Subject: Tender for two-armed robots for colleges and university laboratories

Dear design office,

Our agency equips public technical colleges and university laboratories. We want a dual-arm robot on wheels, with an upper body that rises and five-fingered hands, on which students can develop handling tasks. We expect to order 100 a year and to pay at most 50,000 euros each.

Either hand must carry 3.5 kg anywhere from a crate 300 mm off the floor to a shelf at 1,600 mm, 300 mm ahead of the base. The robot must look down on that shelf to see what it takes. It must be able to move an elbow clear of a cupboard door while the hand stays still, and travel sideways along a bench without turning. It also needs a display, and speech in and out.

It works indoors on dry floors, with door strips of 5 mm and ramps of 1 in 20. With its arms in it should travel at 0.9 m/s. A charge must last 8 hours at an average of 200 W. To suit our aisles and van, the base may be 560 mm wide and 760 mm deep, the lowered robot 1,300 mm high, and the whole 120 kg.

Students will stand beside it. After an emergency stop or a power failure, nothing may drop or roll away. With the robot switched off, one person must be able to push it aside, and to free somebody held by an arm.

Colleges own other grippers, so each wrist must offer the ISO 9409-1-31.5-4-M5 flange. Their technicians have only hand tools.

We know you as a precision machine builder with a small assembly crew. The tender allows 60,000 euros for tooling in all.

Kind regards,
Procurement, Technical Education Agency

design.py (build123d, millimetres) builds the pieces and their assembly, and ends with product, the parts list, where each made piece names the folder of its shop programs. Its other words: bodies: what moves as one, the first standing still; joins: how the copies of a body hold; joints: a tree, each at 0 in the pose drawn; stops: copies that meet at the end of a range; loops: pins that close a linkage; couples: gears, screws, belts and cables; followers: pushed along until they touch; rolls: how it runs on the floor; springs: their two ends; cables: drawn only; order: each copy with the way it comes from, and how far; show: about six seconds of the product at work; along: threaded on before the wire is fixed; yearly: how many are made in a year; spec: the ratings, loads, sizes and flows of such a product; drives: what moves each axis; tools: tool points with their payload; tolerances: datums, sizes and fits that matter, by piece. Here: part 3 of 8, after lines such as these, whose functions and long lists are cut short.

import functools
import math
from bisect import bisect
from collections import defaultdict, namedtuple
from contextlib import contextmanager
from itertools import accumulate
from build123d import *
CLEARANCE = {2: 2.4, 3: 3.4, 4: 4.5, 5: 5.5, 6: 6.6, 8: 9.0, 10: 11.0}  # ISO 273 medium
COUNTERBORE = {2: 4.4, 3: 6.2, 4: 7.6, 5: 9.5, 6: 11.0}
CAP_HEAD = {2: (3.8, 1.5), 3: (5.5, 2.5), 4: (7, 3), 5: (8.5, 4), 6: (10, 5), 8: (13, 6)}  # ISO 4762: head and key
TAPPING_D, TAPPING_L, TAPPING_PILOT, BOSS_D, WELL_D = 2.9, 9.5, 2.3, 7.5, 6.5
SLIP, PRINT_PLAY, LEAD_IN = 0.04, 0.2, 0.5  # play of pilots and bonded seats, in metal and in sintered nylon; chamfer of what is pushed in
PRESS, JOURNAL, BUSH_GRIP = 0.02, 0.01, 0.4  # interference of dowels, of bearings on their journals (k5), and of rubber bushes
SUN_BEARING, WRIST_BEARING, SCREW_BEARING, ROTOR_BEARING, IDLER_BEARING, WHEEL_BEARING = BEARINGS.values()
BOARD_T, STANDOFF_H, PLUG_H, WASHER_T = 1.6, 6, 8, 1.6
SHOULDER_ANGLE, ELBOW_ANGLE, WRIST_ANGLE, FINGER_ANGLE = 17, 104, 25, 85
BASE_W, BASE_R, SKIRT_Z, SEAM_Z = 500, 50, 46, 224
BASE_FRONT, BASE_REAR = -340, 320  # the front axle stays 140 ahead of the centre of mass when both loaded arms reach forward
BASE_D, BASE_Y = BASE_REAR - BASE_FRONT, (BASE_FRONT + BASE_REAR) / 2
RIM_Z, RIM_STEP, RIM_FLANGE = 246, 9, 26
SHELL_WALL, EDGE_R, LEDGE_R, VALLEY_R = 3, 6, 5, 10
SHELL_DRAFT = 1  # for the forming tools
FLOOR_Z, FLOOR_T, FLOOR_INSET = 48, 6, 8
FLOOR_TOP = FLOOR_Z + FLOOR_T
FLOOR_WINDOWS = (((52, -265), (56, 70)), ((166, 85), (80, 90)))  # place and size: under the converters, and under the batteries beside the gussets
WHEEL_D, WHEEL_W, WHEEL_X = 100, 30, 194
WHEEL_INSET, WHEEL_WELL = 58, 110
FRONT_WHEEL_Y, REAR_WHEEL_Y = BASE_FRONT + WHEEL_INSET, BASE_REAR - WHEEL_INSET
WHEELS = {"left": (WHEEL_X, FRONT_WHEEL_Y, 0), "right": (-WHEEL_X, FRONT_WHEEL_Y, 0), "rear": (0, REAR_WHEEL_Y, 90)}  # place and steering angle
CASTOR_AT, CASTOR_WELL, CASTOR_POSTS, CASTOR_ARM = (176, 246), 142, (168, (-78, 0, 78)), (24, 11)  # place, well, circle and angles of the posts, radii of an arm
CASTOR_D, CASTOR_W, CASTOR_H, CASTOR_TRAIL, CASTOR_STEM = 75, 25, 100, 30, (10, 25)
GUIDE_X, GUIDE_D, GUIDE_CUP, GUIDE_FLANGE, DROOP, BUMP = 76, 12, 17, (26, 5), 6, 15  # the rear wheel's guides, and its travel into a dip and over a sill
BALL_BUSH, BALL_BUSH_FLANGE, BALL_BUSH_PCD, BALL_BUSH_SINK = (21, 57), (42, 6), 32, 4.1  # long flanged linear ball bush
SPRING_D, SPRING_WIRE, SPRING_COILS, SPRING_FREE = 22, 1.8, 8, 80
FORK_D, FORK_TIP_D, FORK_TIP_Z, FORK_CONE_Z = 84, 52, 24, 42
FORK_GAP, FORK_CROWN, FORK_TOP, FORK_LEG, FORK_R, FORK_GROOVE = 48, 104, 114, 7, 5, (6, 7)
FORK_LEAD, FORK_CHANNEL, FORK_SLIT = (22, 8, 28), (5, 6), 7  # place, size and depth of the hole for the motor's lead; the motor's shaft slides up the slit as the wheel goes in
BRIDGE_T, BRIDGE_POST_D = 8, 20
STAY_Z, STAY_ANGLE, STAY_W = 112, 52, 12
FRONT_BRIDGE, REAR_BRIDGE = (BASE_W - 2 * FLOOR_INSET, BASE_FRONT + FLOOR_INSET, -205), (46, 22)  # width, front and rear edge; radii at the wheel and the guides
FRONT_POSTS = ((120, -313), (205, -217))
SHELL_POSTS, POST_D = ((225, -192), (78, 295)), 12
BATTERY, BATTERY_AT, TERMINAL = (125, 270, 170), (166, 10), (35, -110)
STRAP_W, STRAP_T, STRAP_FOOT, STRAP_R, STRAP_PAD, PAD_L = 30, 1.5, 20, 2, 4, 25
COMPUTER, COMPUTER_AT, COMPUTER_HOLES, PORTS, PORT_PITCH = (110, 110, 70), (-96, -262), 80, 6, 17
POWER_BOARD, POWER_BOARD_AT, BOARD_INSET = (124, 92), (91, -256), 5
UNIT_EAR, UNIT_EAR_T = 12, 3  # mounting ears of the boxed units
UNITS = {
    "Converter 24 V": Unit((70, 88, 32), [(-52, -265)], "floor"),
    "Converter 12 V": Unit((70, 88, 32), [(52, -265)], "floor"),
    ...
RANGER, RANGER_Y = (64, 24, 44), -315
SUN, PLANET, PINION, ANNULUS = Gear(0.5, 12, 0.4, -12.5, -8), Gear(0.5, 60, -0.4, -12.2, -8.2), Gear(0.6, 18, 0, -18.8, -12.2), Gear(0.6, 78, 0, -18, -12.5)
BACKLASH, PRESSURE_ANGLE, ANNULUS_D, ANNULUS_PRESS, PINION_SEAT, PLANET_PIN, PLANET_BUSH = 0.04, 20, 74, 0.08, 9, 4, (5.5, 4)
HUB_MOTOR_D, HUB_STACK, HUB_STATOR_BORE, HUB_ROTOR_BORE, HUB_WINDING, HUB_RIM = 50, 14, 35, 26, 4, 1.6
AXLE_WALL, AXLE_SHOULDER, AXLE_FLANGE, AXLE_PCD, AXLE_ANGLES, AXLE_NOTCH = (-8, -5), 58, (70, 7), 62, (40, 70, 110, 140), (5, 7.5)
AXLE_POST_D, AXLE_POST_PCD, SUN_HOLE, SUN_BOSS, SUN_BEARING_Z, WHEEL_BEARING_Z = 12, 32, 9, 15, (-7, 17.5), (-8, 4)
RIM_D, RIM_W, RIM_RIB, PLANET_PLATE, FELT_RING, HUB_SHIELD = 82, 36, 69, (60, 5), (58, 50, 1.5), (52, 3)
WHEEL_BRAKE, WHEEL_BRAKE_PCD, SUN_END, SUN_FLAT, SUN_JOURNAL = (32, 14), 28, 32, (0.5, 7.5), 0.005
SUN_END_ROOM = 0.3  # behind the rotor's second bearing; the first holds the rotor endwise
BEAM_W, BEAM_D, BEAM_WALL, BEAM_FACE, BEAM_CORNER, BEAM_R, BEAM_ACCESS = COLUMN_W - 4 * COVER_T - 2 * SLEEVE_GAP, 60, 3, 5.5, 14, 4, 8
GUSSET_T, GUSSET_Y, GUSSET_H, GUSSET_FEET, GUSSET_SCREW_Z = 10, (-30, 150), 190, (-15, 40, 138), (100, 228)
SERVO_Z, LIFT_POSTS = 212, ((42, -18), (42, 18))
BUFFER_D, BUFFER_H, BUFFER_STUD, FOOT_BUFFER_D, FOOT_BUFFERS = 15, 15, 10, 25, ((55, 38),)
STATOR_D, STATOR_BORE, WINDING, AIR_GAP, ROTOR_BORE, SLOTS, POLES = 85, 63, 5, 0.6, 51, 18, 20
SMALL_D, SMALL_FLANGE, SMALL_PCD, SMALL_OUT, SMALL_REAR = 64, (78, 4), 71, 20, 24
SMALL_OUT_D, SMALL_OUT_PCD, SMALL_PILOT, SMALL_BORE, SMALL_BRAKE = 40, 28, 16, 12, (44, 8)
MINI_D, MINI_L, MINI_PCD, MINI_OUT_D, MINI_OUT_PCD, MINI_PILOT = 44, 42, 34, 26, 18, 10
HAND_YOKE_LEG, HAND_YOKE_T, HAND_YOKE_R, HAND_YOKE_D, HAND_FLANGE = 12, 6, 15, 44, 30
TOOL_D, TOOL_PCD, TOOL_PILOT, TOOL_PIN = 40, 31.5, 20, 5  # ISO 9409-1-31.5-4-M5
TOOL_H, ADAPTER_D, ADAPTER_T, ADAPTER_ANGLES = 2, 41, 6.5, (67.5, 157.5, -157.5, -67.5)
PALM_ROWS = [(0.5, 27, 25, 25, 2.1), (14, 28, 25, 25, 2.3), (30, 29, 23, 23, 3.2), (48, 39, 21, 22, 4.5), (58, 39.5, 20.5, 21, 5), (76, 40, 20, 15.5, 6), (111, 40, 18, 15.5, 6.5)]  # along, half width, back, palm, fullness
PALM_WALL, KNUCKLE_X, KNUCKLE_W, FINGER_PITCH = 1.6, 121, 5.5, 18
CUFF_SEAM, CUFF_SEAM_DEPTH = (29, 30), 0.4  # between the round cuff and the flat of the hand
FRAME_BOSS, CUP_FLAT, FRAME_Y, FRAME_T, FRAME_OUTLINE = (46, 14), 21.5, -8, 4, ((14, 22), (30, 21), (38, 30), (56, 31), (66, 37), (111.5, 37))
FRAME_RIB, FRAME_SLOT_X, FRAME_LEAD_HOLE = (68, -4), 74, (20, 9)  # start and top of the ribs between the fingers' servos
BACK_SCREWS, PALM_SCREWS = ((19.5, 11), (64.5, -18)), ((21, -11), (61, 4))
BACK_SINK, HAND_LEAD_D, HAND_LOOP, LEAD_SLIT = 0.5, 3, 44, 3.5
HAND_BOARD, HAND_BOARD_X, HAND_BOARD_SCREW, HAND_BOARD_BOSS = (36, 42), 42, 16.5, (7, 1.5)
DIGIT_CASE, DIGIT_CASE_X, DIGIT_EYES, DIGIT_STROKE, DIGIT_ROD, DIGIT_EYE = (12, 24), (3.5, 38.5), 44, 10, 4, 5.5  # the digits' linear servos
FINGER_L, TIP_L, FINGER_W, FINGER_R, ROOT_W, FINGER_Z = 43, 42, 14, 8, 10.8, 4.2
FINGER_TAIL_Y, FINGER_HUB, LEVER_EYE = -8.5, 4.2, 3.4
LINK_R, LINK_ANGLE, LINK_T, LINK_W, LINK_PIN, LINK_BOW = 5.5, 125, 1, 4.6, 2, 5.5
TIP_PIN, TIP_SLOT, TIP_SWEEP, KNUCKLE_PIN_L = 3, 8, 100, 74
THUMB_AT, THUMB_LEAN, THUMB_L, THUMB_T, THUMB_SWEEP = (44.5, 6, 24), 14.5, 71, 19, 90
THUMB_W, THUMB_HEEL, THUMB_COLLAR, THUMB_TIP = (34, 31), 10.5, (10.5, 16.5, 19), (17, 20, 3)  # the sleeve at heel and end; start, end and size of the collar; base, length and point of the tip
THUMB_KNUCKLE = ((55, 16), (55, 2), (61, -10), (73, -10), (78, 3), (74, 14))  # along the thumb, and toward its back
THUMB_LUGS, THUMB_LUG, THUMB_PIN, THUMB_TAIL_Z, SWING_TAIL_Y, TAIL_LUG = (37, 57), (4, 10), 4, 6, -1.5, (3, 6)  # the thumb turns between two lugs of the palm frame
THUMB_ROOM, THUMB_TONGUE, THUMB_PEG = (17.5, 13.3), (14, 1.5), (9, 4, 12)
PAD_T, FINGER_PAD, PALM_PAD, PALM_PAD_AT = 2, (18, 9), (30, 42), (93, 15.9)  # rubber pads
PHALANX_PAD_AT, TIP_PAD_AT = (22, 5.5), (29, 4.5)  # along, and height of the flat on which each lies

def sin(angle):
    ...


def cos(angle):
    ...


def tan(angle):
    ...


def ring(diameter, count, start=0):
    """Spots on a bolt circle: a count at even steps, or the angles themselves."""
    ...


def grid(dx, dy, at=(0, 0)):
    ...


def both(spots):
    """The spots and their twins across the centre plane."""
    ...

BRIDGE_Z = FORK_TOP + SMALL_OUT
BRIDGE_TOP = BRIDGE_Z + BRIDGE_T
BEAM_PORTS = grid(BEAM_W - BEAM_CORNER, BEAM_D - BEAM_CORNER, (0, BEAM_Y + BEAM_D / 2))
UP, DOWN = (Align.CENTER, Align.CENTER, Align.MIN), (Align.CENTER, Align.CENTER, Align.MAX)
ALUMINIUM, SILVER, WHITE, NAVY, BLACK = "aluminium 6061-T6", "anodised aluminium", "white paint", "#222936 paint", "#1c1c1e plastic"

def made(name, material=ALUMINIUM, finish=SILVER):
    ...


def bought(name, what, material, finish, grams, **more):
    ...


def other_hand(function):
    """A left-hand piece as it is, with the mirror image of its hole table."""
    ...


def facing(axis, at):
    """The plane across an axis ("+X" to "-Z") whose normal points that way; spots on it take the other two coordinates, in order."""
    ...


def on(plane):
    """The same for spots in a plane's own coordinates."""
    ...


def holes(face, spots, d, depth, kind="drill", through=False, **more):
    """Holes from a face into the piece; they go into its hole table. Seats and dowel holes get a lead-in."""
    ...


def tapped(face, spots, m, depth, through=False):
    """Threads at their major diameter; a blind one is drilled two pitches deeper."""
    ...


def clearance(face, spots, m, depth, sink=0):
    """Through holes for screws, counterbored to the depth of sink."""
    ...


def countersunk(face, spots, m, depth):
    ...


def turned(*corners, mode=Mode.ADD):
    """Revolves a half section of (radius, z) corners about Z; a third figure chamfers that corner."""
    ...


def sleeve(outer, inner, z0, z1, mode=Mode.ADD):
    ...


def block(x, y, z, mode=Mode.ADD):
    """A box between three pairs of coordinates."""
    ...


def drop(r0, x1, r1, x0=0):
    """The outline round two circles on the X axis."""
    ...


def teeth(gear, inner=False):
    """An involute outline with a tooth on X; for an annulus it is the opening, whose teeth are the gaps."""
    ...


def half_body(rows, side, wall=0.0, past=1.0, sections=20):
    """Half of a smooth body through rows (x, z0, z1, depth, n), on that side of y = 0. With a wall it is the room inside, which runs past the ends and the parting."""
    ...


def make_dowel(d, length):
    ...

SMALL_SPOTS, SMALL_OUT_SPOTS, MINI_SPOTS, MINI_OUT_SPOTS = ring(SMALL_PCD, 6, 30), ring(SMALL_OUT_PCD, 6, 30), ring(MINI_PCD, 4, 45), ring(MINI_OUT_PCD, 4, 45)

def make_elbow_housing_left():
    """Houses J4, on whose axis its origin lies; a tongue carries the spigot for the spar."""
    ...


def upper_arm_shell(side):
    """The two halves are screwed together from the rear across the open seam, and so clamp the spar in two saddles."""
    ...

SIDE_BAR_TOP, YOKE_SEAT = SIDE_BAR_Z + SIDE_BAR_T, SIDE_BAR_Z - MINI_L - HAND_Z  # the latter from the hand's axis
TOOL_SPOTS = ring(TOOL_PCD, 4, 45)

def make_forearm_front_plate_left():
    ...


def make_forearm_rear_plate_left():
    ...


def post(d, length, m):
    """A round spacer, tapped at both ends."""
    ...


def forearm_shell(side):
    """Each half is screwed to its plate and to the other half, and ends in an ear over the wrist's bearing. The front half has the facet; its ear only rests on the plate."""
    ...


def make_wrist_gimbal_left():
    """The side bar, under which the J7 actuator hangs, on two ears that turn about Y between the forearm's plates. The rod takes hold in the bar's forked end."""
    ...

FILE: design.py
@made("Hand yoke left")
def make_hand_yoke_left():
    """An angle that turns about Z: its leg is screwed on the J7 actuator's output, its base is the tool flange."""
    half, base, foot = HAND_YOKE_D / 2, HAND_FLANGE - HAND_YOKE_T, YOKE_SEAT - HAND_YOKE_LEG
    with BuildPart() as yoke:
        extrude(Pos(0, 0, foot) * drop(HAND_YOKE_R, base, half), amount=HAND_YOKE_LEG)
        split(bisect_by=Plane.YZ.offset(base), keep=Keep.BOTTOM)
        with BuildSketch(Plane.YZ.offset(base)):
            Rectangle(HAND_YOKE_D, -foot, align=(Align.CENTER, Align.MAX))
            Circle(half)
        extrude(amount=HAND_YOKE_T)
        holes(facing("+Z", YOKE_SEAT), [(0, 0)], MINI_PILOT, HAND_YOKE_LEG, "ream", through=True)
        clearance(facing("-Z", foot), MINI_OUT_SPOTS, 3, HAND_YOKE_LEG)
        holes(facing("-Z", foot), [(0, 0)], MINI_OUT_PCD + COUNTERBORE[3], HAND_YOKE_LEG - 6, "pocket")
        with BuildSketch(Plane.YZ.offset(HAND_FLANGE)):
            Circle((TOOL_D - SLIP / 2) / 2)
        extrude(amount=TOOL_H)
        flange, thick = facing("+X", HAND_FLANGE + TOOL_H), HAND_YOKE_T + TOOL_H
        holes(flange, [(0, 0)], TOOL_PILOT, thick, "bore", through=True)
        tapped(flange, TOOL_SPOTS, 5, thick, through=True)
        holes(flange, [(-TOOL_PCD / 2, 0)], TOOL_PIN + SLIP / 2, thick, "ream", through=True)
        holes(flange, [(TOOL_PCD / 2, 0)], TOOL_PIN, thick, through=True)
        block((base - 1, HAND_FLANGE + TOOL_H), (TOOL_PCD / 2, HAND_YOKE_D), (-LEAD_SLIT / 2, LEAD_SLIT / 2), Mode.SUBTRACT)  # the hand's lead is laid in from the side
    return yoke.part


def adapter_screws(diameter):
    """The planes of the hand's four radial screws on that diameter, in the hand's frame."""
    return [Plane((TOOL_H + ADAPTER_T / 2, diameter / 2 * cos(a), diameter / 2 * sin(a)), z_dir=(0, cos(a), sin(a))) for a in ADAPTER_ANGLES]


ADAPTER = Plane.YZ.offset(TOOL_H)


@made("Hand adapter")
def make_hand_adapter():
    """Is screwed on the tool flange (z = 0) from outside; the hand slips over it."""
    rim = (ADAPTER_D - SLIP) / 2
    with BuildPart() as adapter:
        turned((SMALL_BORE / 2, -3), ((TOOL_PILOT - SLIP) / 2, -3, LEAD_IN), ((TOOL_PILOT - SLIP) / 2, 0), (rim, 0, 0.3), (rim, ADAPTER_T, LEAD_IN), (SMALL_BORE / 2, ADAPTER_T))
        clearance(facing("+Z", ADAPTER_T), TOOL_SPOTS, 5, ADAPTER_T)
        holes(facing("+Z", ADAPTER_T), [(-TOOL_PCD / 2, 0)], TOOL_PIN - PRESS, ADAPTER_T, "ream", through=True)
        with BuildSketch(), Locations((ADAPTER_D / 2, 0)):
            SlotCenterToCenter(ADAPTER_D - TOOL_PCD, TOOL_PIN)
        extrude(amount=ADAPTER_T, mode=Mode.SUBTRACT)
        for plane in adapter_screws(2 * rim):
            tapped(on(Plane(ADAPTER.location.inverse() * plane.location)), [(0, 0)], 3, 6.5)
    return adapter.part


# ================================================================ hand
# Six linear servos push on levers: four close the fingers, whose tips follow by a link; one swings the thumb, and one bends it.
DIGIT = "micro linear servo actuator 12 x 24, stroke 10, 105 N, 13 mm/s, 8 V, self-locking lead screw, eyes 3, with position sensor and serial bus"
KNUCKLES = [FINGER_PITCH * (k - 2) for k in range(5)]
FRAME_BACK, KNUCKLE_END = FRAME_Y - FRAME_T, KNUCKLES[-1] + KNUCKLE_W / 2
HAND_BOARD_SPOTS = [(0, side * HAND_BOARD_SCREW) for side in (1, -1)]
LINK_A = (LINK_R * cos(LINK_ANGLE), LINK_R * sin(LINK_ANGLE))  # the link's pin in the knuckles; the fingertip's lies across from it
LINK_L = math.hypot(FINGER_L, 2 * LINK_A[1])
LINK_Z = KNUCKLE_W / 2 + PRINT_PLAY
THUMB_ROOT = Pos(*THUMB_AT) * Rot(0, THUMB_LEAN - 90, 0)  # X runs along the thumb, Z to its back
SWING_X, SWING_END = (sum(THUMB_LUGS) + THUMB_LUG[0]) / 2, THUMB_LUGS[1] + THUMB_LUG[0]
EYE_GAP, THUMB_GAP = DIGIT_ROD / 2 + PRINT_PLAY, DIGIT_CASE[0] / 2 + PRINT_PLAY


def lever(sweep):
    """Where a servo's eye lies, drawn in, if its stroke turns a lever by that angle: behind the pivot, and beside it."""
    return -DIGIT_STROKE / 2, DIGIT_STROKE / 2 / tan(sweep / 2)


def tail(eye, beside):
    """Where that servo's other eye lies, if it stands so far beside the pivot."""
    return eye[0] - math.sqrt(DIGIT_EYES ** 2 - (eye[1] - beside) ** 2), beside


FINGER_EYE, THUMB_EYE = lever(FINGER_ANGLE), lever(THUMB_SWEEP)
FINGER_TAIL = (KNUCKLE_X + tail(FINGER_EYE, -FINGER_TAIL_Y)[0], FINGER_TAIL_Y)
THUMB_TAIL = (THUMB_L + tail(THUMB_EYE, THUMB_TAIL_Z)[0], THUMB_TAIL_Z)
SWING_EYE = (THUMB_AT[1] - THUMB_EYE[1], THUMB_AT[2] + THUMB_EYE[0])
SWING_TAIL = (SWING_TAIL_Y, THUMB_AT[2] + tail(THUMB_EYE, THUMB_AT[1] - SWING_TAIL_Y)[0])


def servo_eye(reach):
    """An eye about Y on the origin, with its neck along X."""
    with BuildSketch(Plane.XZ) as eye:
        Circle(DIGIT_EYE / 2)
        with Locations((reach / 2, 0)):
            Rectangle(abs(reach), DIGIT_ROD)
    extrude(eye.sketch, amount=DIGIT_ROD / 2, both=True)
    holes(facing("+Y", DIGIT_ROD / 2), [(0, 0)], TIP_PIN + SLIP, DIGIT_ROD, through=True)


def rod_and_nut(nut, end, play=0.0, mode=Mode.ADD):
    """A rod along X, from the start of its nut to that end."""
    for d, x0, x1 in ((DIGIT_ROD + 2, *nut), (DIGIT_ROD - PRINT_PLAY, nut[0], end)):
        with Locations(Plane.YZ.offset(x0)):
            Cylinder((d + play) / 2, x1 - x0, align=UP, mode=mode)


@bought("Digit servo case", DIGIT, "aluminium", "black anodised aluminium", 21)
def make_digit_servo_case():
    """Its origin is the tail's eye; the motor lies beside the screw, at +Z."""
    wide, high = DIGIT_CASE
    with BuildPart() as case:
        block(DIGIT_CASE_X, (-wide / 2, wide / 2), (-wide / 2, high - wide / 2))
        fillet(case.edges().filter_by(Axis.X), 2)
        servo_eye(DIGIT_CASE_X[0])
        rod_and_nut((DIGIT_EYES / 2 - DIGIT_ROD, DIGIT_EYES / 2 + DIGIT_STROKE), DIGIT_EYES, 2 * SLIP, Mode.SUBTRACT)
    return case.part


@bought("Digit servo rod", DIGIT, "stainless steel", "bright steel", 3)
def make_digit_servo_rod():
    with BuildPart() as rod:
        servo_eye(-DIGIT_ROD)
        rod_and_nut((-DIGIT_EYES / 2 - DIGIT_ROD, -DIGIT_EYES / 2), -DIGIT_ROD)
    return rod.part


@bought("Knuckle pin", f"ground shaft {TIP_PIN} h6, cut to {KNUCKLE_PIN_L}, hardened", "stainless steel 420", "bright steel", 4.1)
def make_knuckle_pin():
    return make_dowel(TIP_PIN, KNUCKLE_PIN_L)


@bought("Link anchor pin", f"ground shaft {LINK_PIN} h6, cut to {KNUCKLE_PIN_L}, hardened", "stainless steel 420", "bright steel", 1.8)
def make_link_anchor_pin():
    return make_dowel(LINK_PIN, KNUCKLE_PIN_L)

@made("Palm frame left")
def make_palm_frame_left():
    """The cup that fits over the hand adapter, and a plate that ends in five knuckles with a servo between each two. It has the thumb's lugs, and the board on its back."""
    (boss_d, boss_l), seat, (rib_x, rib_y), end = FRAME_BOSS, TOOL_H + ADAPTER_T, FRAME_RIB, KNUCKLE_X + FINGER_R
    outline = (*FRAME_OUTLINE, (KNUCKLE_X - LINK_R, KNUCKLE_END), (end, KNUCKLE_END))
    with BuildPart() as frame:
        with BuildSketch() as side:
            neck = FRAME_OUTLINE[-1][0]
            Polygon((boss_l, FRAME_BACK), (neck, FRAME_BACK), (neck, -FINGER_R), (end, -FINGER_R), (end, FINGER_R), (neck, FINGER_R), (neck, rib_y), (rib_x, rib_y), (rib_x, FRAME_Y), (boss_l, FRAME_Y), align=None)
            with Locations((KNUCKLE_X, 0)):
                Rectangle(FINGER_R, 2 * FINGER_R, align=(Align.MIN, Align.CENTER), mode=Mode.SUBTRACT)
                Circle(FINGER_R)
        extrude(amount=KNUCKLE_END, both=True)
        with BuildSketch(Plane.XZ) as plate:
            Polygon(*((x, -z) for x, z in outline), *outline[::-1], align=None)
            fillet([v for v in plate.vertices() if boss_l + 1 < v.X < rib_x], 7)
            with Locations(*(((FRAME_SLOT_X + end) / 2, z + FINGER_PITCH / 2) for z in KNUCKLES[:-1])):
                SlotCenterToCenter(end - FRAME_SLOT_X, FINGER_PITCH - KNUCKLE_W, mode=Mode.SUBTRACT)
        extrude(amount=boss_d, both=True, mode=Mode.INTERSECT)
        for z in KNUCKLES[:-1]:
            block((rib_x, FRAME_SLOT_X), (FRAME_Y, rib_y), (z + KNUCKLE_W / 2, z + FINGER_PITCH - KNUCKLE_W / 2), Mode.SUBTRACT)
        with BuildSketch(Plane.YZ.offset(LEAD_IN)):
            Circle(boss_d / 2)
            split(bisect_by=Plane.YZ.offset(CUP_FLAT), keep=Keep.BOTTOM)  # the palm cover slides off over this flat
        extrude(amount=boss_l - LEAD_IN)
        for starts, (thick, wide), (y, z) in ((THUMB_LUGS, THUMB_LUG, THUMB_AT[1:]), ((SWING_X - EYE_GAP - TAIL_LUG[0], SWING_X + EYE_GAP), TAIL_LUG, SWING_TAIL)):
            for x in starts:
                block((x, x + thick), (FRAME_Y, y + wide / 2), (z - wide / 2, z + wide / 2))
        mounts = [(HAND_BOARD_X + x, z) for x, z in HAND_BOARD_SPOTS]
        with Locations(*map(facing("-Y", FRAME_BACK), mounts)):
            Cylinder(HAND_BOARD_BOSS[0] / 2, HAND_BOARD_BOSS[1], align=UP)
        tapped(facing("-Y", FRAME_BACK - HAND_BOARD_BOSS[1]), mounts, 3, FRAME_T + HAND_BOARD_BOSS[1], through=True)
        holes(facing("+X", SWING_END), [THUMB_AT[1:]], THUMB_PIN + SLIP / 2, SWING_END - THUMB_LUGS[0], "ream", through=True)
        holes(facing("+X", SWING_X + EYE_GAP + TAIL_LUG[0]), [SWING_TAIL], TIP_PIN + SLIP / 2, 2 * (EYE_GAP + TAIL_LUG[0]), "ream", through=True)
        for spot, d in (((KNUCKLE_X, 0), TIP_PIN), ((KNUCKLE_X + LINK_A[0], LINK_A[1]), LINK_PIN), (FINGER_TAIL, TIP_PIN)):
            for z in sorted(KNUCKLES, key=abs, reverse=True):  # drilled from both sides, with a bush of the jig before each knuckle
                holes(facing("-Z" if z < 0 else "+Z", z + math.copysign(KNUCKLE_W / 2 + 1, z)), [spot], d + SLIP / 2, KNUCKLE_W + 2, "ream", through=True)
        holes(facing("-X", LEAD_IN), [(0, 0)], ADAPTER_D, seat - LEAD_IN, "bore")
        holes(facing("-X", seat), TOOL_SPOTS, CAP_HEAD[5][0] + 0.3, boss_l - seat)  # the adapter's screw heads clock the hand
        with BuildSketch(Plane.YZ), Locations((boss_d / 2, 0)):
            SlotCenterToCenter(boss_d - TOOL_PCD, TOOL_PIN)
        extrude(amount=boss_l, mode=Mode.SUBTRACT)
        for plane in adapter_screws(boss_d):
            countersunk(on(plane), [(0, 0)], 3, (boss_d - ADAPTER_D) / 2 + 0.3)
        holes(facing("-Y", FRAME_BACK), [(FRAME_LEAD_HOLE[0], 0)], FRAME_LEAD_HOLE[1], FRAME_T, through=True)
        clearance(facing("-Y", FRAME_BACK), BACK_SCREWS, 3, FRAME_T)
        holes(facing("+Y", FRAME_Y), BACK_SCREWS, COUNTERBORE[3], BACK_SINK, "counterbore")
        tapped(facing("-Y", FRAME_BACK), PALM_SCREWS, 3, FRAME_T, through=True)
    return frame.part


@made("Hand board", "FR4", "green")
def make_hand_board():
    with BuildPart() as board:
        with BuildSketch():
            RectangleRounded(*HAND_BOARD, 2)
            with Locations(*HAND_BOARD_SPOTS):
                Circle(1.6, mode=Mode.SUBTRACT)
        extrude(amount=BOARD_T)
    return board.part


# Each finger presses with 0.57 N m, or 26 N at its first pad. With a friction of 0.7 the four hold 73 N against the palm; the payload weighs 34.
def rubber_pad(size):
    with BuildPart() as rubber:
        with BuildSketch():
            RectangleRounded(*size, 3)
        extrude(amount=PAD_T)
    return rubber.part


@made("Finger pad", "rubber NBR", "black rubber")
def make_finger_pad():
    return rubber_pad(FINGER_PAD)


@made("Palm pad", "rubber NBR", "black rubber")
def make_palm_pad():
    return rubber_pad(PALM_PAD)


def pad_seat(at, end):
    """The flat across a finger on which a pad lies, from a step behind the pad to that end."""
    block((at[0] - FINGER_PAD[0] / 2 - PRINT_PLAY, end), (at[1], 2 * FINGER_R), (-FINGER_L, FINGER_L), Mode.SUBTRACT)


def hand_cover(side):
    rows = tuple((x, -half, half, back if side < 0 else palm, n) for x, half, back, palm, n in PALM_ROWS)
    seat, reach = FRAME_Y - FRAME_T * (side < 0), PALM_ROWS[0][1] + 3
    spots, inward = (BACK_SCREWS, facing("+Y", seat)) if side < 0 else (PALM_SCREWS, facing("-Y", seat))
    with BuildPart() as bosses:
        with Locations(*map(inward, spots)):
            Cylinder(BOSS_D / 2 + (side > 0), reach - seat * side, align=DOWN)
        add(half_body(rows, side, PALM_WALL / 2, past=-2 * FRAME_Y) if side > 0 else half_body(rows, side, PALM_WALL / 2), mode=Mode.INTERSECT)
    with BuildPart() as seam:
        block(CUFF_SEAM, (-reach, reach), (-2 * reach, 2 * reach))
        add(half_body(rows, side, CUFF_SEAM_DEPTH), mode=Mode.SUBTRACT)
    with BuildPart() as cover:
        add(half_body(rows, side))
        add(seam.part, mode=Mode.SUBTRACT)
        add(half_body(rows, side, PALM_WALL), mode=Mode.SUBTRACT)
        add(bosses.part)
        if side < 0:
            holes(inward, spots, TAPPING_PILOT, TAPPING_L - FRAME_T + 1)
        else:
            clearance(facing("+Y", reach), spots, 3, reach - seat, reach - seat - 4)
            with BuildSketch(Plane.XZ.offset(-PALM_PAD_AT[1])), Locations((PALM_PAD_AT[0], 0)):  # a flat land for the pad
                RectangleRounded(PALM_PAD[0] + 2, PALM_PAD[1] + 2, 4)
            extrude(amount=PALM_WALL)
        x, y, z = THUMB_AT  # the thumb swings through this notch
        x += THUMB_HEEL * tan(THUMB_LEAN)
        block((x - THUMB_W[0] / 2 - 2, x + THUMB_W[0] / 2 + 3), (y - THUMB_T / 2 - 1, reach), (z - THUMB_T / 2 - 1, 2 * reach), Mode.SUBTRACT)
    return cover.part


@made("Finger left", "PA12", BLACK)
def make_finger_left():
    """The first phalanx: its root is forked round the servo's rod, its tongue takes the fingertip. It bends toward +Y."""
    z0, z1, mid, eye = FINGER_Z, FINGER_Z + FINGER_W, FINGER_Z + FINGER_W / 2, (FINGER_EYE[0], -FINGER_EYE[1])
    with BuildPart() as finger:
        block((FINGER_R + 2, FINGER_L - FINGER_R - 1.5), (-FINGER_R + 0.5, FINGER_R - 1.5), (z0, z1))
        fillet(finger.edges().filter_by(Axis.X), 3)
        with BuildSketch(Plane.XY.offset(z0)):
            Circle(FINGER_HUB)
            Polygon((eye[0], eye[1] - LEVER_EYE), (2 * FINGER_R, 2 - FINGER_R), (2 * FINGER_R, 2), (0, 2), (-FINGER_HUB + 0.5, 0), eye, align=None)  # the link's anchor passes over it
            with Locations(eye):
                Circle(LEVER_EYE)
        extrude(amount=ROOT_W)
        block((-2 * FINGER_R, FINGER_R + 1), (-2 * FINGER_R, FINGER_R), (FINGER_PITCH / 2 - EYE_GAP, FINGER_PITCH / 2 + EYE_GAP), Mode.SUBTRACT)
        extrude(Pos(0, 0, mid) * drop(FINGER_R - 3, FINGER_L, FINGER_R - 2, FINGER_L - 2 * FINGER_R), amount=TIP_SLOT / 2 - 0.3, both=True)
        pad_seat(PHALANX_PAD_AT, PHALANX_PAD_AT[0] + FINGER_PAD[0] / 2 + PRINT_PLAY)
        with BuildSketch():  # the link's pin swings here
            with BuildLine() as sweep:
                CenterArc((FINGER_L, 0), LINK_R + 0.5, -LINK_ANGLE - 4, TIP_SWEEP + 4)
            SlotArc(sweep.wire(), LINK_PIN + 1.6)
        extrude(amount=z1, mode=Mode.SUBTRACT)
        holes(facing("+Z", z1), [eye, (0, 0), (FINGER_L, 0)], TIP_PIN + PRINT_PLAY, FINGER_W, through=True)
    return finger.part


def pad(length, wide, deep, x0):
    """A tapering fingertip along X from x0, with a round end."""
    with BuildPart() as tip:
        for x, scale_by in ((x0, 1), (length - 12, 0.94), (length - 4, 0.78), (length, 0.45)):
            with BuildSketch(Plane.YZ.offset(x)):
                RectangleRounded(deep * scale_by, wide * scale_by, 0.3 * min(deep, wide) * scale_by)
        loft()
    return tip.part


@made("Fingertip left", "PA12", BLACK)
def make_fingertip_left():
    mid = FINGER_Z + FINGER_W / 2
    with BuildPart() as tip:
        with Locations((0, 0, mid)):
            add(pad(TIP_L, FINGER_W - 0.4, 2 * FINGER_R - 3, FINGER_R))
        extrude(Pos(0, 0, FINGER_Z) * drop(FINGER_R, FINGER_R + 4, FINGER_R - 4), amount=FINGER_W)
        pad_seat(TIP_PAD_AT, TIP_L)
        block((-FINGER_R, FINGER_R - 0.5), (-FINGER_R, FINGER_R), (mid - TIP_SLOT / 2, mid + TIP_SLOT / 2), Mode.SUBTRACT)
        holes(facing("-Z", FINGER_Z), [(0, 0)], TIP_PIN + PRINT_PLAY, FINGER_W, through=True)
        holes(facing("-Z", FINGER_Z), [(LINK_A[0], -LINK_A[1])], LINK_PIN, FINGER_W, through=True)
    return tip.part


@made("Finger link", "spring steel", "bright steel")
def make_finger_link():
    """Bowed to pass the knuckle's pin; it lies in the XZ plane."""
    knee = Vector(LINK_L / 5, LINK_BOW)
    with BuildPart() as link:
        with BuildSketch(Plane.XZ):
            with BuildLine() as spine:
                FilletPolyline((0, 0), knee, (LINK_L, 0), radius=2 * LINK_W)
            SlotArc(spine.wire(), LINK_W)
        extrude(amount=LINK_T / 2, both=True)
        holes(facing("+Y", LINK_T / 2), [(0, 0), (LINK_L, 0)], LINK_PIN + 0.1, LINK_T, "ream", through=True)
    return link.part


@bought("Link pin", "grooved pin with round head 2 x 15, hardened", "steel", "zinc steel", 0.4)
def make_link_pin():  # the ridges that grip the nylon are not drawn
    with BuildPart() as pin:
        turned((0, -15), (LINK_PIN / 2, -15, 0.2), (LINK_PIN / 2, 0), (1.8, 0), (1.8, 0.4), (1, 1.1), (0, 1.2))
    return pin.part


def knuckle_outline():
    with BuildSketch(Plane.XZ) as outline:
        Polygon(*THUMB_KNUCKLE, align=None)
        fillet([v for v in outline.vertices() if v.X > THUMB_L], 5)
    return outline.sketch


@made("Thumb sleeve left", "PA12", BLACK)
def make_thumb_sleeve_left():
    """Swings between the palm frame's lugs, by the lever on its root, and houses the servo that bends the thumb. X runs along the thumb, Z to its back."""
    hand, (start, half), (tongue_w, tongue_t), end = THUMB_ROOT.inverse(), THUMB_ROOM, THUMB_TONGUE, THUMB_KNUCKLE[2][0]
    heel = hand * Pos(*THUMB_AT) * Pos(THUMB_HEEL * tan(THUMB_LEAN), 0, THUMB_HEEL)
    root, wide = Plane(hand * Pos(SWING_X, *THUMB_AT[1:]) * Plane.YZ.location), THUMB_LUGS[1] - SWING_X - PRINT_PLAY
    eye, hub = (-THUMB_EYE[1], THUMB_EYE[0]), THUMB_LUG[1] / 2
    with BuildPart() as thumb:
        with BuildSketch(Plane(heel)):
            RectangleRounded(THUMB_W[0], THUMB_T, 3)
        with BuildSketch(Plane((end, 0, THUMB_KNUCKLE[0][1] - THUMB_W[1] / 2), x_dir=(0, 0, -1), z_dir=(1, 0, 0))):
            RectangleRounded(THUMB_W[1], THUMB_T, 3)
        loft(ruled=True)
        with BuildSketch(Plane.XZ):  # the knuckle's seat
            Polygon((THUMB_KNUCKLE[0][0], THUMB_W[1]), *THUMB_KNUCKLE[1:4], (THUMB_L, THUMB_W[1]), align=None)
        extrude(amount=THUMB_T, both=True, mode=Mode.SUBTRACT)
        with BuildSketch(root):
            Circle(hub)
            Polygon((eye[0] - LEVER_EYE, eye[1]), (eye[0] + 1, eye[1] - LEVER_EYE + 0.5), (hub - 2, -3), (hub + 2, THUMB_HEEL + 1), (-hub - 2, THUMB_HEEL + 1), align=None)
            with Locations(eye):
                Circle(LEVER_EYE)
        extrude(amount=wide, both=True)
        with Locations(root):
            Box(2 * THUMB_T, 2 * THUMB_HEEL - 2, 2 * EYE_GAP, mode=Mode.SUBTRACT)
        holes(on(root.offset(wide)), [(0, 0)], THUMB_PIN + PRINT_PLAY, 2 * wide, through=True)
        holes(on(root.offset(wide)), [eye], TIP_PIN + PRINT_PLAY / 2, 2 * wide, through=True)
        block((start, end), (-THUMB_GAP, THUMB_GAP), (-half, half), Mode.SUBTRACT)
        block((start, end), (-THUMB_GAP - tongue_t - 0.1, THUMB_GAP + tongue_t + 0.1), (-tongue_w / 2 - 0.1, tongue_w / 2 + 0.1), Mode.SUBTRACT)
        block((0, end), (-DIGIT_ROD, DIGIT_ROD), (half - DIGIT_ROD, half), Mode.SUBTRACT)  # for the servo's lead and plug
        holes(facing("+Y", THUMB_T / 2), [THUMB_TAIL], TIP_PIN + PRINT_PLAY, THUMB_T, through=True)
    return thumb.part


@made("Thumb knuckle", "PA12", WHITE)
def make_thumb_knuckle():
    """The fork of the thumb's joint. Its two tongues hold the servo's tail, so that it slides into the sleeve with servo and phalanx, and one pin keeps all in."""
    (start, half), (tongue_w, tongue_t), seat = THUMB_ROOM, THUMB_TONGUE, THUMB_KNUCKLE[2][0]
    with BuildPart() as knuckle:
        extrude(knuckle_outline(), amount=THUMB_T / 2 + 1, both=True)
        fillet([edge for face in knuckle.faces().filter_by(Axis.Y) for edge in face.edges()], 2.5)
        block((start + PRINT_PLAY, seat + 1), (-THUMB_GAP - tongue_t, THUMB_GAP + tongue_t), (-tongue_w / 2, tongue_w / 2))
        block((start, 2 * THUMB_L), (-THUMB_GAP, THUMB_GAP), (-half, half), Mode.SUBTRACT)
        holes(facing("+Y", THUMB_T), [THUMB_TAIL, (THUMB_L, 0)], TIP_PIN + PRINT_PLAY, 2 * THUMB_T, through=True)
    return knuckle.part


def thumb_peg(mode=Mode.ADD):
    foot, top, length = THUMB_PEG
    turned((0, 0), (foot / 2, 0), (top / 2, length, LEAD_IN), (0, length), mode=mode)


@made("Thumb phalanx", "PA12", WHITE)
def make_thumb_phalanx():
    """Z runs along it from the collar's face; its neck is forked round the servo's rod."""
    (start, end, collar), (behind, beside) = THUMB_COLLAR, THUMB_EYE
    pivot, eye, hub = (0, -end), (-beside, behind - end), THUMB_LUG[1] / 2
    with BuildPart() as phalanx:
        turned((0, start - end), (collar / 2, start - end, 1), (collar / 2, 0, 1), (0, 0))
        thumb_peg()
        with BuildSketch(Plane.XZ):
            Polygon((eye[0] - LEVER_EYE, eye[1]), (eye[0] + 1, eye[1] - LEVER_EYE + 0.5), (hub - 2, -3 - end), (hub, 1 + start - end), (-hub, 1 + start - end), align=None)
            for at, r in ((pivot, hub), (eye, LEVER_EYE)):
                with Locations(at):
                    Circle(r)
        extrude(amount=THUMB_GAP - PRINT_PLAY, both=True)
        block((-collar, collar), (-EYE_GAP, EYE_GAP), (-2 * end, start - end - 2), Mode.SUBTRACT)
        holes(facing("+Y", THUMB_GAP), [pivot, eye], TIP_PIN + PRINT_PLAY, 2 * THUMB_GAP, through=True)
    return phalanx.part


@made("Thumb tip", "rubber NBR", "black rubber")
def make_thumb_tip():
    """A pointed cone that is bonded on the phalanx's peg."""
    base, length, point = THUMB_TIP
    with BuildPart() as tip:
        with BuildSketch(Plane.XZ):
            with BuildLine():
                nose = CenterArc((0, length - point), point, 90, -60)
                TangentArc(nose @ 1, (base / 2, 0), tangent=nose % 1)
                Polyline((base / 2, 0), (0, 0), (0, length))
            make_face()
        revolve(axis=Axis.Z)
        thumb_peg(Mode.SUBTRACT)
    return tip.part


@made("Upper arm front shell left", "PA12", WHITE)
def make_upper_arm_front_shell_left():
    return upper_arm_shell(-1)


@made("Upper arm rear shell left", "PA12", WHITE)
def make_upper_arm_rear_shell_left():
    return upper_arm_shell(1)


@made("Forearm front shell left", "PA12", WHITE)
def make_forearm_front_shell_left():
    return forearm_shell(-1)


@made("Forearm rear shell left", "PA12", WHITE)
def make_forearm_rear_shell_left():
    return forearm_shell(1)


@made("Hand back left", "PA12", WHITE)
def make_hand_back_left():
    return hand_cover(-1)


@made("Palm cover left", "PA12", WHITE)
def make_palm_cover_left():
    return hand_cover(1)


# ---------------------------------------------------------------- the right arm's own pieces
@made("Elbow housing right")
def make_elbow_housing_right():
    return mirror(other_hand(make_elbow_housing_left), Plane.XZ)


@made("Wrist gimbal right")
def make_wrist_gimbal_right():
    return mirror(other_hand(make_wrist_gimbal_left), Plane.XZ)


@made("Hand yoke right")
def make_hand_yoke_right():
    return mirror(other_hand(make_hand_yoke_left), Plane.XZ)


@made("Palm frame right")
def make_palm_frame_right():
    return mirror(other_hand(make_palm_frame_left), Plane.XZ)


@made("Upper arm front shell right", "PA12", WHITE)
def make_upper_arm_front_shell_right():
    return mirror(other_hand(make_upper_arm_front_shell_left), Plane.XZ)


@made("Upper arm rear shell right", "PA12", WHITE)
def make_upper_arm_rear_shell_right():
    return mirror(other_hand(make_upper_arm_rear_shell_left), Plane.XZ)


@made("Forearm front shell right", "PA12", WHITE)
def make_forearm_front_shell_right():
    return mirror(other_hand(make_forearm_front_shell_left), Plane.XZ)


@made("Forearm rear shell right", "PA12", WHITE)
def make_forearm_rear_shell_right():
    return mirror(other_hand(make_forearm_rear_shell_left), Plane.XZ)


@made("Hand back right", "PA12", WHITE)
def make_hand_back_right():
    return mirror(other_hand(make_hand_back_left), Plane.XZ)


@made("Palm cover right", "PA12", WHITE)
def make_palm_cover_right():
    return mirror(other_hand(make_palm_cover_left), Plane.XZ)


@made("Thumb sleeve right", "PA12", BLACK)
def make_thumb_sleeve_right():
    return mirror(other_hand(make_thumb_sleeve_left), Plane.XZ)


@made("Finger right", "PA12", BLACK)
def make_finger_right():
    return mirror(other_hand(make_finger_left), Plane.XZ)


@made("Fingertip right", "PA12", BLACK)
def make_fingertip_right():
    return mirror(other_hand(make_fingertip_left), Plane.XZ)


@made("Forearm front plate right")
def make_forearm_front_plate_right():
    return mirror(other_hand(make_forearm_front_plate_left), Plane.XZ)


@made("Forearm rear plate right")
def make_forearm_rear_plate_right():
    return mirror(other_hand(make_forearm_rear_plate_left), Plane.XZ)


# ================================================================ base
FRONT_POST_SPOTS, SHELL_POST_SPOTS, LIFT_POST_SPOTS, GUIDE_SPOTS = both(FRONT_POSTS), both(SHELL_POSTS), both(LIFT_POSTS), both([(GUIDE_X, REAR_WHEEL_Y)])
CASTOR_PLACES = {name: Pos(*at) * Rot(0, 0, turn) for name, at, turn in zip(("left", "right"), both([CASTOR_AT]), (-135, -45))}  # X points away from the base's corner
CASTOR_POST_SPOTS = [tuple((place * Pos(*spot)).position)[:2] for place in CASTOR_PLACES.values() for spot in ring(*CASTOR_POSTS)]
BALL_BUSH_SPOTS = [(x + u, y + v) for x, y in GUIDE_SPOTS for u, v in ring(BALL_BUSH_PCD, 4, 45)]
SPRING_Z = BRIDGE_TOP + BALL_BUSH_FLANGE[1]
GUIDE_CUP_H = SPRING_Z - BALL_BUSH[1] - DROOP - FLOOR_TOP
GUIDE_TOP = SPRING_Z + BUMP + GUIDE_CUP_H
GUIDE_L, SPRING_L = GUIDE_TOP - FLOOR_TOP - 2 * GUIDE_FLANGE[1], GUIDE_TOP - GUIDE_FLANGE[1] - SPRING_Z
GUSSET_SPOTS = both([(BEAM_W / 2 + GUSSET_T / 2, y) for y in GUSSET_FEET])
STRAP_REACH = BATTERY[1] / 2 + STRAP_T + STRAP_R + STRAP_FOOT / 2
STRAP_SPOTS = both([(BATTERY_AT[0], BATTERY_AT[1] + side * STRAP_REACH) for side in (-1, 1)])
POWER_SPOTS = grid(*(v - 2 * BOARD_INSET for v in POWER_BOARD))
RANGER_SPOTS = both([(RANGER[0] / 2 - 8, RANGER_Y)])
PLANET_PCD = SUN.module * (SUN.teeth + PLANET.teeth)
AXLE_SPOTS, AXLE_POSTS, PLANET_SPOTS, WHEEL_BRAKE_SPOTS = ring(AXLE_PCD, AXLE_ANGLES), ring(AXLE_POST_PCD, 2, 90), ring(PLANET_PCD, 2), ring(WHEEL_BRAKE_PCD, 3, 30)
AXLE_END, POST_END = FORK_GAP / 2, PLANET_PLATE[1] - FORK_GAP / 2
STAY_PLANES = [Plane((s * (BASE_W / 2 - BASE_R), BASE_FRONT + BASE_R, 0), x_dir=(cos(STAY_ANGLE), s * sin(STAY_ANGLE), 0), z_dir=(s * sin(STAY_ANGLE), -cos(STAY_ANGLE), 0)) for s in (1, -1)]
STAY_REACH = BASE_R + ((SKIRT_Z + SEAM_Z) / 2 - STAY_Z) * tan(SHELL_DRAFT)  # from the corner's centre to the skirt's outside


def ear_spots(unit, at=(0, 0)):
    """A boxed unit has its two ears on its longer axis."""
    w, d, _ = unit.size
    reach = (max(w, d) + UNIT_EAR) / 2
    return [(at[0] + side * reach * (w > d), at[1] + side * reach * (w <= d)) for side in (-1, 1)]


def unit_spots(carrier):
    return [spot for unit in UNITS.values() if unit.on == carrier for at in unit.spots for spot in ear_spots(unit, at)]


@made("Floor plate", "mild steel S235", "black paint")
def make_floor_plate():
    w, d = BASE_W - 2 * FLOOR_INSET, BASE_D - 2 * FLOOR_INSET
    with BuildPart() as plate:
        with BuildSketch() as outline:
            with Locations((0, BASE_Y)):
                Rectangle(w, d)
            for x, y, _ in WHEELS.values():  # wheel wells, open to the edge
                with Locations((x + math.copysign(WHEEL_WELL / 2, x) * bool(x), y + math.copysign(WHEEL_WELL / 2, y))):
                    RectangleRounded(WHEEL_WELL * (1 + bool(x)), 2 * WHEEL_WELL, WHEEL_D / 2, mode=Mode.SUBTRACT)
            with Locations(*CASTOR_PLACES.values()), Locations((-CASTOR_WELL / 2, 0)):  # the castors' wells, open to the corner
                SlotCenterToCenter(CASTOR_WELL, CASTOR_WELL, mode=Mode.SUBTRACT)
            fillet([v for v in outline.vertices() if abs(v.X) > w / 2 - 0.01 or abs(v.Y - BASE_Y) > d / 2 - 0.01], 4)
            for at, size in FLOOR_WINDOWS:
                with Locations(*both([at])):
                    RectangleRounded(*size, 12, mode=Mode.SUBTRACT)
        extrude(amount=FLOOR_T)
        top = facing("+Z", FLOOR_T)
        clearance(top, FRONT_POST_SPOTS + CASTOR_POST_SPOTS + GUIDE_SPOTS + SHELL_POST_SPOTS + LIFT_POST_SPOTS + GUSSET_SPOTS + both(FOOT_BUFFERS), 6, FLOOR_T)
        clearance(top, BEAM_PORTS, 8, FLOOR_T)
        tapped(top, STRAP_SPOTS, 5, FLOOR_T, through=True)
        tapped(top, unit_spots("floor"), 4, FLOOR_T, through=True)
    return plate.part


def steering_seats(wheels):
    """The steering actuators hang under a bridge by their flanges."""
    top = facing("+Z", BRIDGE_T)
    holes(top, wheels, SMALL_D + 0.4, BRIDGE_T, through=True)
    tapped(top, [(x + u, y + v) for x, y in wheels for u, v in SMALL_SPOTS], 3, BRIDGE_T, through=True)


@made("Front bridge")
def make_front_bridge():
    (width, y0, y1), top = FRONT_BRIDGE, facing("+Z", BRIDGE_T)
    with BuildPart() as plate:
        with BuildSketch() as outline:
            with Locations((0, (y0 + y1) / 2)):
                Rectangle(width, y1 - y0)
            fillet(outline.vertices().group_by(Axis.Y)[0], BASE_R - FLOOR_INSET)
            fillet(outline.vertices().group_by(Axis.Y)[-1], 6)
        extrude(amount=BRIDGE_T)
        steering_seats(both([(WHEEL_X, FRONT_WHEEL_Y)]))
        countersunk(top, FRONT_POST_SPOTS, 6, BRIDGE_T)
        clearance(top, grid(COMPUTER_HOLES, COMPUTER_HOLES, COMPUTER_AT) + RANGER_SPOTS, 4, BRIDGE_T)
        tapped(top, [(POWER_BOARD_AT[0] + x, POWER_BOARD_AT[1] + y) for x, y in POWER_SPOTS], 3, BRIDGE_T, through=True)
        tapped(top, unit_spots("bridge"), 4, BRIDGE_T, through=True)
        for plane in STAY_PLANES:
            tapped(on(plane.offset(BASE_R - FLOOR_INSET)), [(0, BRIDGE_T / 2)], 3, 7)
    return plate.part


@made("Skirt stay", "PA12", BLACK)
def make_skirt_stay():
    """Hangs on the bridge's corner and steadies the skirt; its origin is the corner's centre, Y points up and Z outward."""
    edge, skirt_side = BASE_R - FLOOR_INSET, STAY_REACH - SHELL_WALL
    with BuildPart() as stay:
        for z0, z1, inner, outer in ((STAY_Z - 6, STAY_Z + 6, edge - 3, skirt_side - 0.1), (STAY_Z + 6, BRIDGE_TOP + 1, edge, edge + 4)):
            with BuildSketch(Plane.XZ.offset(-z1)):
                Circle(outer)
                Circle(inner, mode=Mode.SUBTRACT)
                Rectangle(STAY_W, BASE_R, align=(Align.CENTER, Align.MIN), mode=Mode.INTERSECT)
            extrude(amount=z1 - z0)
        holes(facing("+Z", skirt_side), [(0, STAY_Z)], TAPPING_PILOT, FLOOR_INSET + 2, through=True)
        countersunk(facing("+Z", edge + 4), [(0, BRIDGE_Z + BRIDGE_T / 2)], 3, 4.5)
    return stay.part


@made("Rear bridge")
def make_rear_bridge():
    """Carries the rear wheel, and slides on two upright guides."""
    (middle, end), top = REAR_BRIDGE, facing("+Z", BRIDGE_T)
    with BuildPart() as plate:
        with BuildSketch(), Locations((0, REAR_WHEEL_Y)), PolarLocations(0, 2):
            add(drop(middle, GUIDE_X, end))
        extrude(amount=BRIDGE_T)
        steering_seats([(0, REAR_WHEEL_Y)])
        holes(top, GUIDE_SPOTS, BALL_BUSH[0] + 1, BRIDGE_T, through=True)  # the bushes find their shafts before they are screwed tight
        tapped(top, BALL_BUSH_SPOTS, 4, BRIDGE_T, through=True)
    return plate.part


@bought("Guide shaft", f"hardened shaft {GUIDE_D} h6 x {GUIDE_L}, tapped M6 at both ends", "bearing steel", "ground steel", 108)
def make_guide_shaft():
    return post(GUIDE_D, GUIDE_L, 6)


@bought("Ball bush", "linear ball bush 12 x 21 x 57, long, flanged, 657 N", "bearing steel", "ground steel", 112)
def make_ball_bush():
    """z = 0 under its flange."""
    (body, length), (flange, thick), bore = BALL_BUSH, BALL_BUSH_FLANGE, (GUIDE_D + SLIP) / 2
    with BuildPart() as bush:
        turned((bore, thick - length, LEAD_IN), (body / 2, thick - length, LEAD_IN), (body / 2, 0), (flange / 2, 0), (flange / 2, thick, LEAD_IN), (bore, thick, LEAD_IN))
        clearance(facing("+Z", thick), ring(BALL_BUSH_PCD, 4, 45), 4, thick, BALL_BUSH_SINK)
    return bush.part


@made("Guide cup", finish="aluminium")
def make_guide_cup():
    """Sits on each end of a guide shaft and stops the ball bush; the upper one seats and centres the spring."""
    (flange, floor), bore = GUIDE_FLANGE, GUIDE_D / 2 + 0.05
    with BuildPart() as cup:
        turned((CLEARANCE[6] / 2, 0), (flange / 2, 0, LEAD_IN), (flange / 2, floor), (GUIDE_CUP / 2, floor), (GUIDE_CUP / 2, GUIDE_CUP_H, LEAD_IN), (bore, GUIDE_CUP_H, LEAD_IN),
               (bore, floor), (CLEARANCE[6] / 2, floor))
    return cup.part


@made("Wheel spring", "spring steel", "blackened steel")
def make_wheel_spring():
    with BuildPart() as spring:
        sleeve(SPRING_D, SPRING_D - 2 * SPRING_WIRE, 0, SPRING_L)
    return spring.part


@made("Castor bridge")
def make_castor_bridge():
    """A star on three posts, clear of the circle that the castor sweeps."""
    (circle, angles), (hub, tip), top = CASTOR_POSTS, CASTOR_ARM, facing("+Z", BRIDGE_T)
    with BuildPart() as plate:
        with BuildSketch() as outline:
            for angle in angles:
                add(drop(hub, circle / 2, tip), rotation=angle)
            fillet([v for v in outline.vertices() if hub + 1 < math.hypot(v.X, v.Y) < 2 * hub], hub)
        extrude(amount=BRIDGE_T)
        clearance(top, [(0, 0)], CASTOR_STEM[0], BRIDGE_T)
        countersunk(top, ring(*CASTOR_POSTS), 6, BRIDGE_T)
    return plate.part


@made("Castor post", finish="aluminium")
def make_castor_post():
    return post(BRIDGE_POST_D, CASTOR_H - FLOOR_TOP, 6)


@made("Bridge post", finish="aluminium")
def make_bridge_post():
    return post(BRIDGE_POST_D, BRIDGE_Z - FLOOR_TOP, 6)


@made("Shell post", finish="aluminium")
def make_shell_post():
    return post(POST_D, RIM_Z - SHELL_WALL - FLOOR_TOP, 6)

@made("Wheel fork", finish="dark grey anodised aluminium")
def make_wheel_fork():
    """z = 0 on the floor; the axle lies along X."""
    with BuildPart() as fork:
        turned((0, FORK_TIP_Z), (FORK_TIP_D / 2, FORK_TIP_Z), (FORK_D / 2, FORK_CONE_Z), (FORK_D / 2, FORK_TOP, LEAD_IN), (0, FORK_TOP))
        with BuildSketch(Plane.XZ) as slot:
            Rectangle(FORK_GAP + SLIP, FORK_CROWN, align=(Align.CENTER, Align.MIN))
            fillet(slot.vertices().group_by(Axis.Y)[-1], FORK_R)
        extrude(amount=FORK_D, both=True, mode=Mode.SUBTRACT)
        holes(facing("+Z", FORK_TOP), [(0, 0)], SMALL_PILOT, FORK_TOP - FORK_CROWN, "bore", through=True)
        clearance(facing("-Z", FORK_CROWN - 2), SMALL_OUT_SPOTS, 4, FORK_TOP - FORK_CROWN + 2, 7)
        leg, axle = (FORK_D - FORK_GAP) / 2, WHEEL_D / 2
        for way, side, spots in (("+X", 1, AXLE_SPOTS), ("-X", -1, AXLE_POSTS)):
            clearance(facing(way, side * FORK_D / 2), [(y, axle + z) for y, z in spots], 4, leg, leg - FORK_LEG)
        holes(facing("+X", FORK_D / 2), [(0, axle)], WHEEL_BRAKE[0] + 1, leg, "pocket", through=True)
        block((0, FORK_D), (-FORK_SLIT / 2, FORK_SLIT / 2), (FORK_TIP_Z, axle), Mode.SUBTRACT)
        holes(facing("+Z", FORK_TOP), [(FORK_LEAD[0], 0)], *FORK_LEAD[1:])
        block((0, FORK_D), (-FORK_CHANNEL[0] / 2, FORK_CHANNEL[0] / 2), (FORK_TOP - FORK_CHANNEL[1], FORK_TOP), Mode.SUBTRACT)
        with BuildSketch(Plane.YZ.offset(FORK_D / 2)):  # the groove for the brake's lead
            with Locations((0, axle)):
                Rectangle(FORK_GROOVE[0], FORK_TOP, align=(Align.CENTER, Align.MIN))
        extrude(amount=-FORK_GROOVE[1], mode=Mode.SUBTRACT)
    return fork.part


# The motor's sun turns two stepped planets on fixed pins, and they turn the annulus in the rim: 60 / 12 x 78 / 18 = 21.7 to 1.
# With 0.42 N m at 3800 rpm and a tenth lost, the wheel gives 8 N m at 0.9 m/s; on the level it needs a sixth of that, and reaches 1.05 m/s.
HUB_MOTOR = "frameless torque motor 50 x 14, bore 26, 0.42 N m, Hall sensors"
HUB_BRAKE = "slim spring-applied brake 0.14 N m, 24 V, 32 x 14, bore 5"
HUB_BEARING = "thin section ball bearing 61811-2RS, 55 x 72 x 9"


@made("Axle housing", "aluminium 7075-T6", "dark grey anodised aluminium")
def make_axle_housing():
    """The wheel's hollow axle: it holds the stator inside and the wheel's bearings outside. Its flange is screwed to one leg of the fork, its two posts to the other."""
    (wall, floor), (flange_d, flange_t), (shield_d, shield_t) = AXLE_WALL, AXLE_FLANGE, HUB_SHIELD
    journal, shoulder, bore = (WHEEL_BEARING.bore - SLIP / 2) / 2, WHEEL_BEARING_Z[1] + WHEEL_BEARING.width, (HUB_MOTOR_D + SLIP) / 2
    seat, boss = (SUN_BEARING.outer + SLIP / 2) / 2, SUN_BEARING_Z[0] + SUN_BEARING.width
    with BuildPart() as housing:
        turned((SUN_HOLE / 2, wall), (journal, wall, LEAD_IN), (journal, shoulder), (AXLE_SHOULDER / 2, shoulder), (AXLE_SHOULDER / 2, AXLE_END - flange_t), (flange_d / 2, AXLE_END - flange_t, 0.3),
               (flange_d / 2, AXLE_END, LEAD_IN), (shield_d / 2, AXLE_END, 0.3), (shield_d / 2, AXLE_END - shield_t), (bore, AXLE_END - shield_t, 0.3), (bore, 0), (bore - HUB_RIM + 0.6, 0),
               (bore - HUB_RIM + 0.6, floor), (SUN_BOSS / 2, floor), (SUN_BOSS / 2, boss), (seat, boss, 0.3), (seat, SUN_BEARING_Z[0]), (SUN_HOLE / 2, SUN_BEARING_Z[0]))
        with Locations(*map(facing("-Z", wall), AXLE_POSTS)):
            Cylinder(AXLE_POST_D / 2, wall - POST_END, align=UP)
        block((-AXLE_NOTCH[0] / 2, AXLE_NOTCH[0] / 2), (0, flange_d), (AXLE_END - AXLE_NOTCH[1], AXLE_END), Mode.SUBTRACT)  # the motor's lead leaves here
        tapped(facing("-Z", POST_END), AXLE_POSTS, 4, 9.5)
        tapped(facing("+Z", AXLE_END), AXLE_SPOTS, 4, flange_t, through=True)
        holes(facing("-Z", wall), PLANET_SPOTS, PLANET_PIN - PRESS, floor - wall, "ream", through=True)
    return housing.part


@made("Axle shield", "aluminium 7075-T6", "aluminium")
def make_axle_shield():
    """Shuts the axle housing; it carries the rotor's second bearing, and the brake outside."""
    rim, inside, seat, mouth = HUB_SHIELD[0] / 2 + PRESS, AXLE_END - HUB_SHIELD[1], (SUN_BEARING.outer + SLIP / 2) / 2, SUN_BEARING_Z[1]
    floor = mouth + SUN_BEARING.width + SUN_END_ROOM
    with BuildPart() as shield:
        turned((SUN_HOLE / 2, AXLE_END, 0.3), (SUN_HOLE / 2, floor), (seat, floor), (seat, mouth, 0.3), (SUN_BOSS / 2, mouth, 0.3), (SUN_BOSS / 2, inside),
               (rim, inside, LEAD_IN), (rim, AXLE_END, 0.3))
        tapped(facing("+Z", AXLE_END), WHEEL_BRAKE_SPOTS, 2, HUB_SHIELD[1], through=True)
    return shield.part


@bought("Wheel motor stator", HUB_MOTOR, "laminated silicon steel", "steel", 69)
def make_wheel_motor_stator():
    with BuildPart() as stack:
        turned((HUB_STATOR_BORE / 2, 0), (HUB_MOTOR_D / 2, 0, 0.3), (HUB_MOTOR_D / 2, HUB_STACK, 0.3), (HUB_STATOR_BORE / 2, HUB_STACK))
        with PolarLocations(HUB_STATOR_BORE / 2, SLOTS):
            Box(2.4, 1.2, HUB_STACK, align=UP, mode=Mode.SUBTRACT)  # slot mouths
    return stack.part


@bought("Wheel motor windings", HUB_MOTOR, "copper, potted", "copper", 43)
def make_wheel_motor_windings():  # the board of the Hall sensors on the upper winding is not drawn
    outer, inner = HUB_MOTOR_D / 2 - HUB_RIM, HUB_STATOR_BORE / 2 + 1.3
    with BuildPart() as windings:
        for z, end in ((0, -HUB_WINDING), (HUB_STACK, HUB_STACK + HUB_WINDING)):
            turned((inner, z), (outer, z), (outer, end, 1.2), (inner, end, 1.2))
            with Locations((0, 0, end)), PolarLocations((outer + inner) / 2, SLOTS):
                Box(outer - inner + 2, 0.5 + HUB_MOTOR_D / 150, 1.5 * HUB_WINDING, mode=Mode.SUBTRACT)  # between the coils
    return windings.part


@bought("Wheel motor rotor", HUB_MOTOR, "steel ring with neodymium magnets", "nickel", 49)
def make_wheel_motor_rotor():
    outer = HUB_STATOR_BORE / 2 - AIR_GAP
    with BuildPart() as rotor:
        turned((HUB_ROTOR_BORE / 2, -2, 0.3), (outer, -2), (outer, HUB_STACK + 2), (HUB_ROTOR_BORE / 2, HUB_STACK + 2, 0.3))
        with Locations((0, 0, -2)), PolarLocations(outer, POLES):
            Box(4, 0.5, HUB_STACK + 4, align=UP, mode=Mode.SUBTRACT)  # between the magnets
    return rotor.part


@made("Wheel rotor hub", "aluminium 7075-T6", "aluminium")
def make_wheel_rotor_hub():
    """Carries the magnet ring against its shoulder; a nose at each end bears on a bearing's inner ring."""
    z0, z1, shoulder = SUN_BEARING_Z[0] + SUN_BEARING.width, SUN_BEARING_Z[1], HUB_STACK + 2
    bore, nose, seat = (SUN_BEARING.bore - PRESS) / 2, SUN_BEARING.bore / 2 + 0.9, (HUB_ROTOR_BORE - SLIP) / 2
    with BuildPart() as hub:
        turned((0, z0), (nose, z0), (nose, z0 + 0.5), (seat, z0 + 0.5, LEAD_IN), (seat, shoulder), (seat + 1.5, shoulder), (seat + 1.5, z1 - 0.5), (nose, z1 - 0.5), (nose, z1), (0, z1))
        holes(facing("-Z", z0), [(0, 0)], 2 * bore, z1 - z0, through=True)
    return hub.part


@made("Sun shaft", "alloy steel 42CrMo4", "steel")
def make_sun_shaft():
    """The sun is cut on the motor's shaft; the flat at the other end takes the brake's hub."""
    r, (deep, long) = (SUN_BEARING.bore + SUN_JOURNAL) / 2, SUN_FLAT
    with BuildPart() as shaft:
        extrude(teeth(SUN), amount=SUN.z1 - SUN.z0)
        turned((0, SUN.z1), (r, SUN.z1), (r, SUN_END, 0.3), (0, SUN_END))
        block((r - deep, r), (-r, r), (SUN_END - long, SUN_END), Mode.SUBTRACT)
    return shaft.part


@made("Planet wheel", "alloy steel 42CrMo4", "steel")
def make_planet_wheel():
    with BuildPart() as wheel:
        extrude(teeth(PLANET), amount=PLANET.z1 - PLANET.z0)
        holes(facing("-Z", PLANET.z0), [(0, 0)], PINION_SEAT, PLANET.z1 - PLANET.z0, "bore", through=True)
    return wheel.part
